Subject: Fixed shelf for our 19-inch cabinets

Hello,

We fit out 19-inch cabinets, and much of what goes into them has no rack ears: backup supplies, tower servers, routers. We need a fixed heavy-duty shelf for this equipment, about 3,000 a year. It is trade equipment and has to be cheap.

It has to be rated for 100 kg, spread over the shelf for years. It must take no permanent set and sag no more than 2.5 mm. Please also tell us what to do with heavy equipment on small feet. Equipment bases measure up to 430 mm wide and 400 mm deep. The shelf itself may be up to 500 mm deep. Rack space is precious, so it may take no more than 20 mm of height under the equipment.

It is fixed to the side faces of the four uprights. These faces are 485 mm apart and have 9.5 mm square holes for M6 cage nuts. Front to rear, the holes in use are 300 to 400 mm apart, depending on the cabinet. The front opening is only 450 mm wide, and the shelf has to go in through it in a cabinet already in use, with at most eight free units (44.45 mm each) at that place. One technician does this with hand tools, so please keep it under 5 kg.

Warm air has to rise through the shelf: give us at least 90 cm² of open area. Hands and cables pass the front and rear edges, which must not cut them.

The shelf must connect to the cabinet's bonding lead, which ends in an M4 lug, with no more than 0.1 ohm to the cabinet's earth. Use is indoors, but stores may be damp and unheated. The finish should be black, like the cabinets, and must not rust there.

Regards,
Cabinet fit-out purchasing

The designer's answer:

**What the shelf has to do**

The load is 100 kg, or 981 N, evenly spread. Four screws then carry 245 N each. The shelf spans the bay from side to side, so sag and bending are set by the width, not the depth.

Three other limits shape it: 20 mm of height under the equipment, 5 kg, and a 450 mm opening in front of a 485 mm bay.

**Carrying 100 kg in 20 mm of height**

The simplest shelf is a plain steel plate with turned edges at the sides. At the brief's limits (981 N, 400 mm deep, 485 mm span, 2.5 mm sag) it needs I = 5 × 981 × 485³ / (384 × 206,000 × 2.5) = 2,800 mm⁴, which is a plate 4.4 mm thick. That weighs 6.7 kg before it has any flanges. Aluminium about 6.5 mm thick would pass on mass, but it costs several times as much per kilogram, and this is a cheap product.

Thin sheet with deep front and rear lips is the next idea. The lips are stiff, but the deck between them is not: 1.5 mm sheet spanning 400 mm would sag about 29 mm in plain bending. The deck needs support in between.

So I put three ribs under the deck, running from side to side. Each is a shallow hat section that the deck closes into a box, with the deck in compression and the crown in tension. At 158 mm pitch, the widest clear strip of deck between rib feet is 158 − 87 = 71 mm.

The middle rib is worst off. It takes a strip 158 mm deep, or 981 × 158 / 450 = 344 N, and a moment of 344 × 0.4835 / 8 = 20.8 N m. Rib and strip together, less the openings and vents at mid-span, have an I of about 5,900 mm⁴. The crown sees 20,800 × 11 / 5,900 = 39 MPa and the sag is about 0.4 mm. The openings add some shear give, so I expect nearer 0.5 mm.

The sheet is 1.5 mm cold-rolled DC01 for tray and ribs alike, and the shelf comes to 4.3 kg. In 2 mm sheet it would be 5.7 kg, which is too much. I order the steel with a yield of at least 180 MPa, because the flanges need it.

**Flanges up, lips down**

The side flanges can point down or up. Pointing down, they use the height we are short of: the deck bend takes 3 mm and the 18 mm washer that bridges a long slot takes the rest, 21 mm at the very least. The technician would also have to work underneath. Pointing up, they stand beside the equipment, where there is width to spare. I make them 35 mm high over the outside.

The front and rear lips go down, so equipment slides on over a rounded edge. Each ends in an 8 mm inward return, which turns the cut edge away from hands and cables and makes the lip a small channel beam. The lips are the lowest part, 14.8 mm below the face the equipment stands on; the ribs end 0.8 mm higher. I draw the shelf ribs up, standing on its flanges, which is also how the ribs go on.

**Getting it through the front**

The shelf is wider than the opening, so it goes in tilted about its front-to-rear axis and is levelled inside. At 30 degrees it is 479.5 cos 30 + 48.3 sin 30 = 439 mm wide and 282 mm tall, which fits seven units.

While it levels, its longest diagonal has to pass between the uprights. That diagonal runs from the free edge of one flange to the opposite deck bend. At a full 485 mm of width it would be 486 mm and would jam. At 483.5 mm it is √(480.5² + 32²) + 3 = 484.6 mm, or 484.7 mm with the coat. The width therefore has to be held within 0.3 mm.

**Fixing and earth**

Each flange has two slots, 72 × 7 mm, with centres 344 mm apart. An M6 screw can move 66 mm in each, so the shelf takes uprights with holes from 278 to 410 mm apart. Single holes would tie it to one cabinet.

At 7 N m a screw clamps with about 7 / (0.2 × 0.006) = 5.8 kN. Even at a friction of 0.1 that holds 580 N against the 245 N needed. The paint under the large washers settles, and spring washers are flat well below that clamp, so a test must show that 2.45 kN remains.

The play that lets the shelf level is 485 − 483.5 − 0.14 = 1.36 mm with the coat, or 1.06 to 1.66 mm with the width tolerance. Screws that had to pull it in could bend the flanges for good. So the shelf is pushed against the uprights on its earth side, and a slotted shim, 20 × 24 × 1 mm, drops from above over each of the other two screws. Leaves of 0.1, 0.2 and 0.4 mm in the same outline bring it to anything from 1 to 1.7 mm in steps of 0.1 mm. The nearest step is within 0.05 mm of the play, and the flange gives that much when the last leaf is pushed in by hand.

The painted joints are no earth path. One 5 mm hole beside a slot gets a 14 mm pad left free of paint on the flange's inner face. There an M4 screw, nut and toothed washer clamp the lug of the bonding lead.

**Air through deck and ribs**

The deck has 35 slots of 50 × 6.5 mm in five rows, set at 45 degrees. Together they open 111 cm², or about 108 cm² after coating. The rows are 79 mm apart, half the rib pitch, so three rows lie inside the ribs and two between them, and every rib foot lands on plain sheet. Each crown has five openings of 70 × 26 mm. They open nearly four times the area of the vents above them, so the ribs do not throttle the air.

**Making 3,000 trays and 9,000 ribs**

Both pieces are cut on a turret punch and bent on a press brake, with one inside radius of 1.5 mm. A progressive die for the ribs might save 0.7 dollars each, about 6,300 a year, but I estimate the die at over 30,000 dollars, or nearly five years of that saving. The punch and brake need no special tool.

Bending sets some shapes. The tray has a 4 mm relief at each corner, where flange and lip bends meet. The returns stay short so that a gooseneck punch clears them, and their ends are mitred. The mounting slots keep 15 mm from the deck bend, so they do not distort.

The ribs are spot welded, ten welds to a foot. At the rib ends each weld passes about 370 N of shear, or 19 MPa on a 5 mm nugget. The feet have 11.3 mm of flat, which lets the weld sit 7 mm from the edge and still clear the bend.

Black epoxy-polyester powder, 60 to 80 microns, goes on after welding. The open rib ends let the cleaning baths drain.

The shims and leaves are laser cut from stainless sheet and foil, which needs no tool. They stay bare, as a coat would add to their thickness.

**Order of assembly**

Punch, deburr and bend the pieces. Lay the tray in a jig with its lips up, pegged by its vents. Peg each rib by its end openings. Weld the middle rib first, from its middle outward, then the outer two. Check width, flatness and flange angle. Clean, mask the earth pad, coat and cure, then grease the pad.

In the cabinet, clip in four cage nuts, put the earth screw through its flange from outside, tilt the shelf in, start all four screws, push the shelf against the uprights on the earth side and tighten the two screws there. Drop a shim over each of the other two, add leaves until they sit snugly, tighten these screws and fit the bonding lead. Screws, washers, cage nuts and the earth fastenings are bought and packed in a bag, with the two shims and six leaves.

**Check against the brief**

- **100 kg without permanent set: to be tested.** The ribs are lightly stressed. The worst place is the flange at its slots: I estimate 100 MPa at 100 kg, against a yield of 180 MPa. Without shims it would be 170 MPa once the screws had also pulled in the side play, and between rigid uprights the flanges could take a set of up to 2 degrees (0.7 mm over 20.5 mm). That comes of the play needed to tilt the shelf in. The shims and leaves fill it to within 0.05 mm, or 0.025 mm at each flange. Even between rigid uprights this adds only 3 × 206,000 × 1.5 × 0.025 / 20.5² = 55 MPa, which makes 155 MPa. It depends on the technician fitting them, and they add loose parts to the bag and time in the cabinet.
- **Sag of 2.5 mm at most: met by calculation,** about 0.4 mm, nearer 0.5 mm expected.
- **Small feet:** I estimate 0.9 mm of sag for 100 kg on a base 300 mm square, and 1.25 mm on 200 mm, with 150 MPa beside the end welds. The rating is for a spread load only. Stand heavy equipment with its feet over the ribs, or on a board, which may be only 5 mm thick within the 20 mm and must leave the vents open. The deck under a single foot, and the flanges under such bases, still have to be worked out.
- **Base of 430 × 400 mm: met.** The flat is 477 × 444 mm.
- **Depth of 500 mm at most: met,** 450 mm.
- **20 mm under the equipment: met,** 14.9 mm coated. Over the flanges the shelf is 48.3 mm, slightly more than one unit.
- **Uprights with holes 300 to 400 mm apart: met,** 278 to 410 mm.
- **In through 450 mm with eight free units: to be tested.** Tilted, it passes the opening in seven units. The clearance while levelling is only 0.3 mm, all of which the width tolerance can use up. The uprights' own tolerance and the cage nuts' lips, which stand proud of the faces, also affect it and the play for the shims. We must ask the buyer for both, then set width and shims to suit.
- **Under 5 kg: met,** 4.3 kg plus less than 0.1 kg of coat. Whether one person can fit it has to be tried, as nothing holds it up until the first screws are in. It must be unloaded before removal, and the screws are not captive.
- **90 cm² of open area: met,** 108 cm². A flat base without feet covers the vents under it, and one of 430 × 400 mm covers them all. Does the buyer have such equipment? If so, it needs spacers under it. The 5 mm left within the 20 mm opens at most 83 cm² round such a base, so the buyer must allow slightly more height or accept less air there.
- **Safe front and rear edges: to be tested.** The returns turn the long cut edges inward, but the ends of the flanges and lips are only deburred and coated.
- **0.1 ohm to earth: to be tested,** with the lead fitted. The bare pad is greased against rust.
- **Black, no rust in damp stores:** the colour is met, except on the bare stainless shims and leaves, which the flange hides but for their edges; rust is to be tested. Powder can't get between rib feet and deck, so these joints must be sealed, or the sheet changed to zinc-coated.
- **Cheap: not costed.** Tray and ribs share one sheet thickness, and the only special tooling is the welding jig. The cost at 3,000 a year must be worked out before release.

design.py (build123d, millimetres) builds the pieces and their assembly, and ends with product, the parts list, where each made piece names the folder of its shop programs. Its other words: bodies: what moves as one, the first standing still; joins: how the copies of a body hold; order: each copy with the way it comes from, and how far; stands: false if it is held, hung or bolted down; mounted: what a wall, door or bench holds; part_of: the larger machine; carries: the load of its use; yearly: how many are made in a year; spec: the ratings, loads, sizes and flows of such a product.

FILE: design.py
from math import radians, tan

from build123d import *


# The shelf stands on its flanges, ribs up; in the cabinet it hangs the other way up.
BAY, DEPTH, HEIGHT = 485, 450, 48.3     # along y (between the uprights), x and z
PLAY = 1.5                              # room for the coated section's diagonal as the shelf is tilted in
WIDTH = BAY - PLAY
T = 1.5                                 # sheet, tray and ribs alike
R = T                                   # inside radius of all bends
MATERIAL = "steel DC01"                 # ordered with a yield of 180 MPa at least
FINISH = "black paint"                  # powder coat, RAL 9004, on deburred edges
RATED_KG = 100                          # evenly spread over the deck

# Side flanges, which are screwed to the side faces of the cabinet's uprights
FLANGE_H = 35
CLIP = 6                                # clipped free corners
RELIEF = 4                              # corner notch, from the outer faces
SLOT_L, SLOT_W = 72, 7                  # ISO 273 coarse clearance for M6 screws in cage nuts
SLOT_PITCH, SLOT_Z = 344, 13
HOLE_D, HOLE_PITCH = 5, 252

# Earth point: a pad masked from the coat, round one hole on the inner face of a flange.
# An M4 screw and nut clamp a toothed washer and the lug of the cabinet's bonding lead on it
EARTH_D, EARTH_AT = 14, (HOLE_PITCH / 2, T - WIDTH / 2, SLOT_Z)

# Slotted shims, which fill the play at the two screws opposite the earth point.
# Loose leaves of 0.1, 0.2 and 0.4 in the same outline make up the rest
SHIM_W, SHIM_H, SHIM_T = 20, 24, 1

# Front and rear lips
LIP_L = WIDTH - 2 * RELIEF
RETURN, MITRE = 8, 4.5                  # a longer return would hit the gooseneck punch

# Vents in the deck
VENT_L, VENT_W, VENT_ANGLE = 50, 6.5, 45
ROWS, ROW_PITCH = 5, 79
COLUMNS, COLUMN_PITCH = 7, 60

# Hat-section ribs, over every other row of vents
RIBS, RIB_PITCH = 3, 2 * ROW_PITCH
RIB_L, RIB_H = 470, 12.5
RIB_W = 87
CROWN_W, WEB_ANGLE = 50, 60
WEB_RUN = (RIB_H - T) / tan(radians(WEB_ANGLE))
OPENING_L, OPENING_W = 70, 26
OPENINGS, OPENING_PITCH = 5, 87


def make_tray():
    x, y = DEPTH / 2, WIDTH / 2
    with BuildPart() as tray:
        # Deck and side flanges
        with BuildSketch(Plane.YZ):
            with BuildLine():
                FilletPolyline((-y, 0), (-y, FLANGE_H), (y, FLANGE_H), (y, 0), radius=R + T)
                offset(amount=T, side=Side.RIGHT)
            make_face()
        extrude(amount=x, both=True)
        chamfer(tray.edges().filter_by(Axis.Y).group_by(Axis.Z)[0], CLIP)

        # Corner reliefs
        with BuildSketch(Plane.XZ):
            with Locations((0, FLANGE_H)), GridLocations(DEPTH, 0, 2, 1):
                Rectangle(2 * RELIEF, 2 * RELIEF)
        extrude(amount=y, both=True, mode=Mode.SUBTRACT)

        # Lips, with mitred returns
        with BuildSketch(Plane.XZ):
            with BuildLine():
                FilletPolyline((x - RELIEF, FLANGE_H - T), (x, FLANGE_H - T), (x, HEIGHT), (x - RETURN, HEIGHT), radius=R + T)
                offset(amount=T, side=Side.LEFT)
            make_face()
            mirror(about=Plane.YZ)
        extrude(amount=LIP_L / 2, both=True)
        chamfer(tray.edges().filter_by(Axis.Z).group_by(Axis.Z)[-1], MITRE)

        # Mounting slots and the holes beside them
        with BuildSketch(Plane.XZ):
            with Locations((0, SLOT_Z)):
                with GridLocations(SLOT_PITCH, 0, 2, 1):
                    SlotOverall(SLOT_L, SLOT_W)
                with GridLocations(HOLE_PITCH, 0, 2, 1):
                    Circle(HOLE_D / 2)
        extrude(amount=y, both=True, mode=Mode.SUBTRACT)

        # Vents
        with BuildSketch(Plane.XY.offset(FLANGE_H)):
            with GridLocations(ROW_PITCH, COLUMN_PITCH, ROWS, COLUMNS):
                SlotOverall(VENT_L, VENT_W, rotation=VENT_ANGLE)
        extrude(amount=-T, mode=Mode.SUBTRACT)
    return tray.part


def make_rib():
    crown, root, toe = CROWN_W / 2, CROWN_W / 2 + WEB_RUN, RIB_W / 2
    with BuildPart() as rib:
        # Hat section
        with BuildSketch(Plane.XZ):
            with BuildLine() as skin:
                Polyline((-toe, T), (-root, T), (-crown, RIB_H), (crown, RIB_H), (root, T), (toe, T))
                fillet(skin.vertices().group_by(Axis.Y)[-1], R + T)
                fillet(skin.vertices().group_by(Axis.Y)[0].sort_by(Axis.X)[1:-1], R)
                offset(amount=T, side=Side.RIGHT)
            make_face()
        extrude(amount=RIB_L / 2, both=True)

        # Openings in the crown
        with BuildSketch(Plane.XY.offset(RIB_H)):
            with GridLocations(0, OPENING_PITCH, 1, OPENINGS):
                SlotOverall(OPENING_L, OPENING_W, rotation=90)
        extrude(amount=-T, mode=Mode.SUBTRACT)
    return rib.part


def make_shim():
    with BuildPart() as shim:
        # The slot is open towards the deck, so that the shim drops over a screw already started
        with BuildSketch(Plane.XZ):
            with Locations((0, SHIM_H / 2)):
                Rectangle(SHIM_W, SHIM_H)
            with Locations((0, SHIM_H)):
                SlotOverall(2 * (SHIM_H - SLOT_Z) + SLOT_W, SLOT_W, rotation=90, mode=Mode.SUBTRACT)
        extrude(amount=SHIM_T / 2, both=True)
    return shim.part


if __name__ == "__main__":
    tray, rib, shim = make_tray(), make_rib(), make_shim()
    assembly = Compound(children=[
        Location((0, 0, 0)) * tray,  # Tray-1
        *[place * Location((0, 0, FLANGE_H)) * rib for place in GridLocations(RIB_PITCH, 0, RIBS, 1)],  # Rib
        *[place * Location((0, (WIDTH + SHIM_T) / 2, 0)) * shim for place in GridLocations(SLOT_PITCH, 0, 2, 1)],  # Shim
    ])

ribs = [f"Rib-{n + 1}" for n in range(RIBS)]
shims = ["Shim-1", "Shim-2"]
load = {"newtons": round(RATED_KG * 9.81), "way": [0, 0, 1]}  # on the flat side of the deck
product = {
    "name": "Fixed heavy-duty cabinet shelf",
    "yearly": 3000,
    "pieces": {
        "Tray": {"folder": "tray", "material": MATERIAL, "finish": FINISH},
        "Rib": {"folder": "rib", "material": MATERIAL, "finish": FINISH},
        "Shim": {"folder": "shim", "material": "stainless steel 1.4301", "finish": "deburred"},
    },
    "bodies": {"shelf": ["Tray-1", *ribs, *shims]},
    # A jig pegs the tray by its vents and each rib by its end openings, and guides the electrodes (domed caps of 13).
    # Ten spot welds of 5 on each foot, evenly spaced, 7 from its edge and its ends
    "joins": [[name, "Tray-1", "weld"] for name in ribs],
    "order": [
        {"put": ["Tray-1"]},
        {"put": ribs, "from": [0, 0, 1], "travel": 30},
        {"put": shims, "from": [0, 0, -1], "travel": 30},  # in the cabinet, from above
    ],
    "carries": [{"on": ["Tray-1"], **load}],
    "stands": False,
    # Held only at its four slots, by M6 screws in cage nuts, with spring washers on ISO 7093 washers, at 7 N m
    # Two of these screws also clamp the shims between flange and uprights
    "mounted": ["Tray-1", *shims],
    "part_of": "19-inch cabinet",
    "spec": {
        "size": [DEPTH, BAY, HEIGHT],
        "grams": 4300,
        "rated_kg": RATED_KG,
        "loads": [{"on": "Tray-1", **load}],
        "mates": [],
    },
}
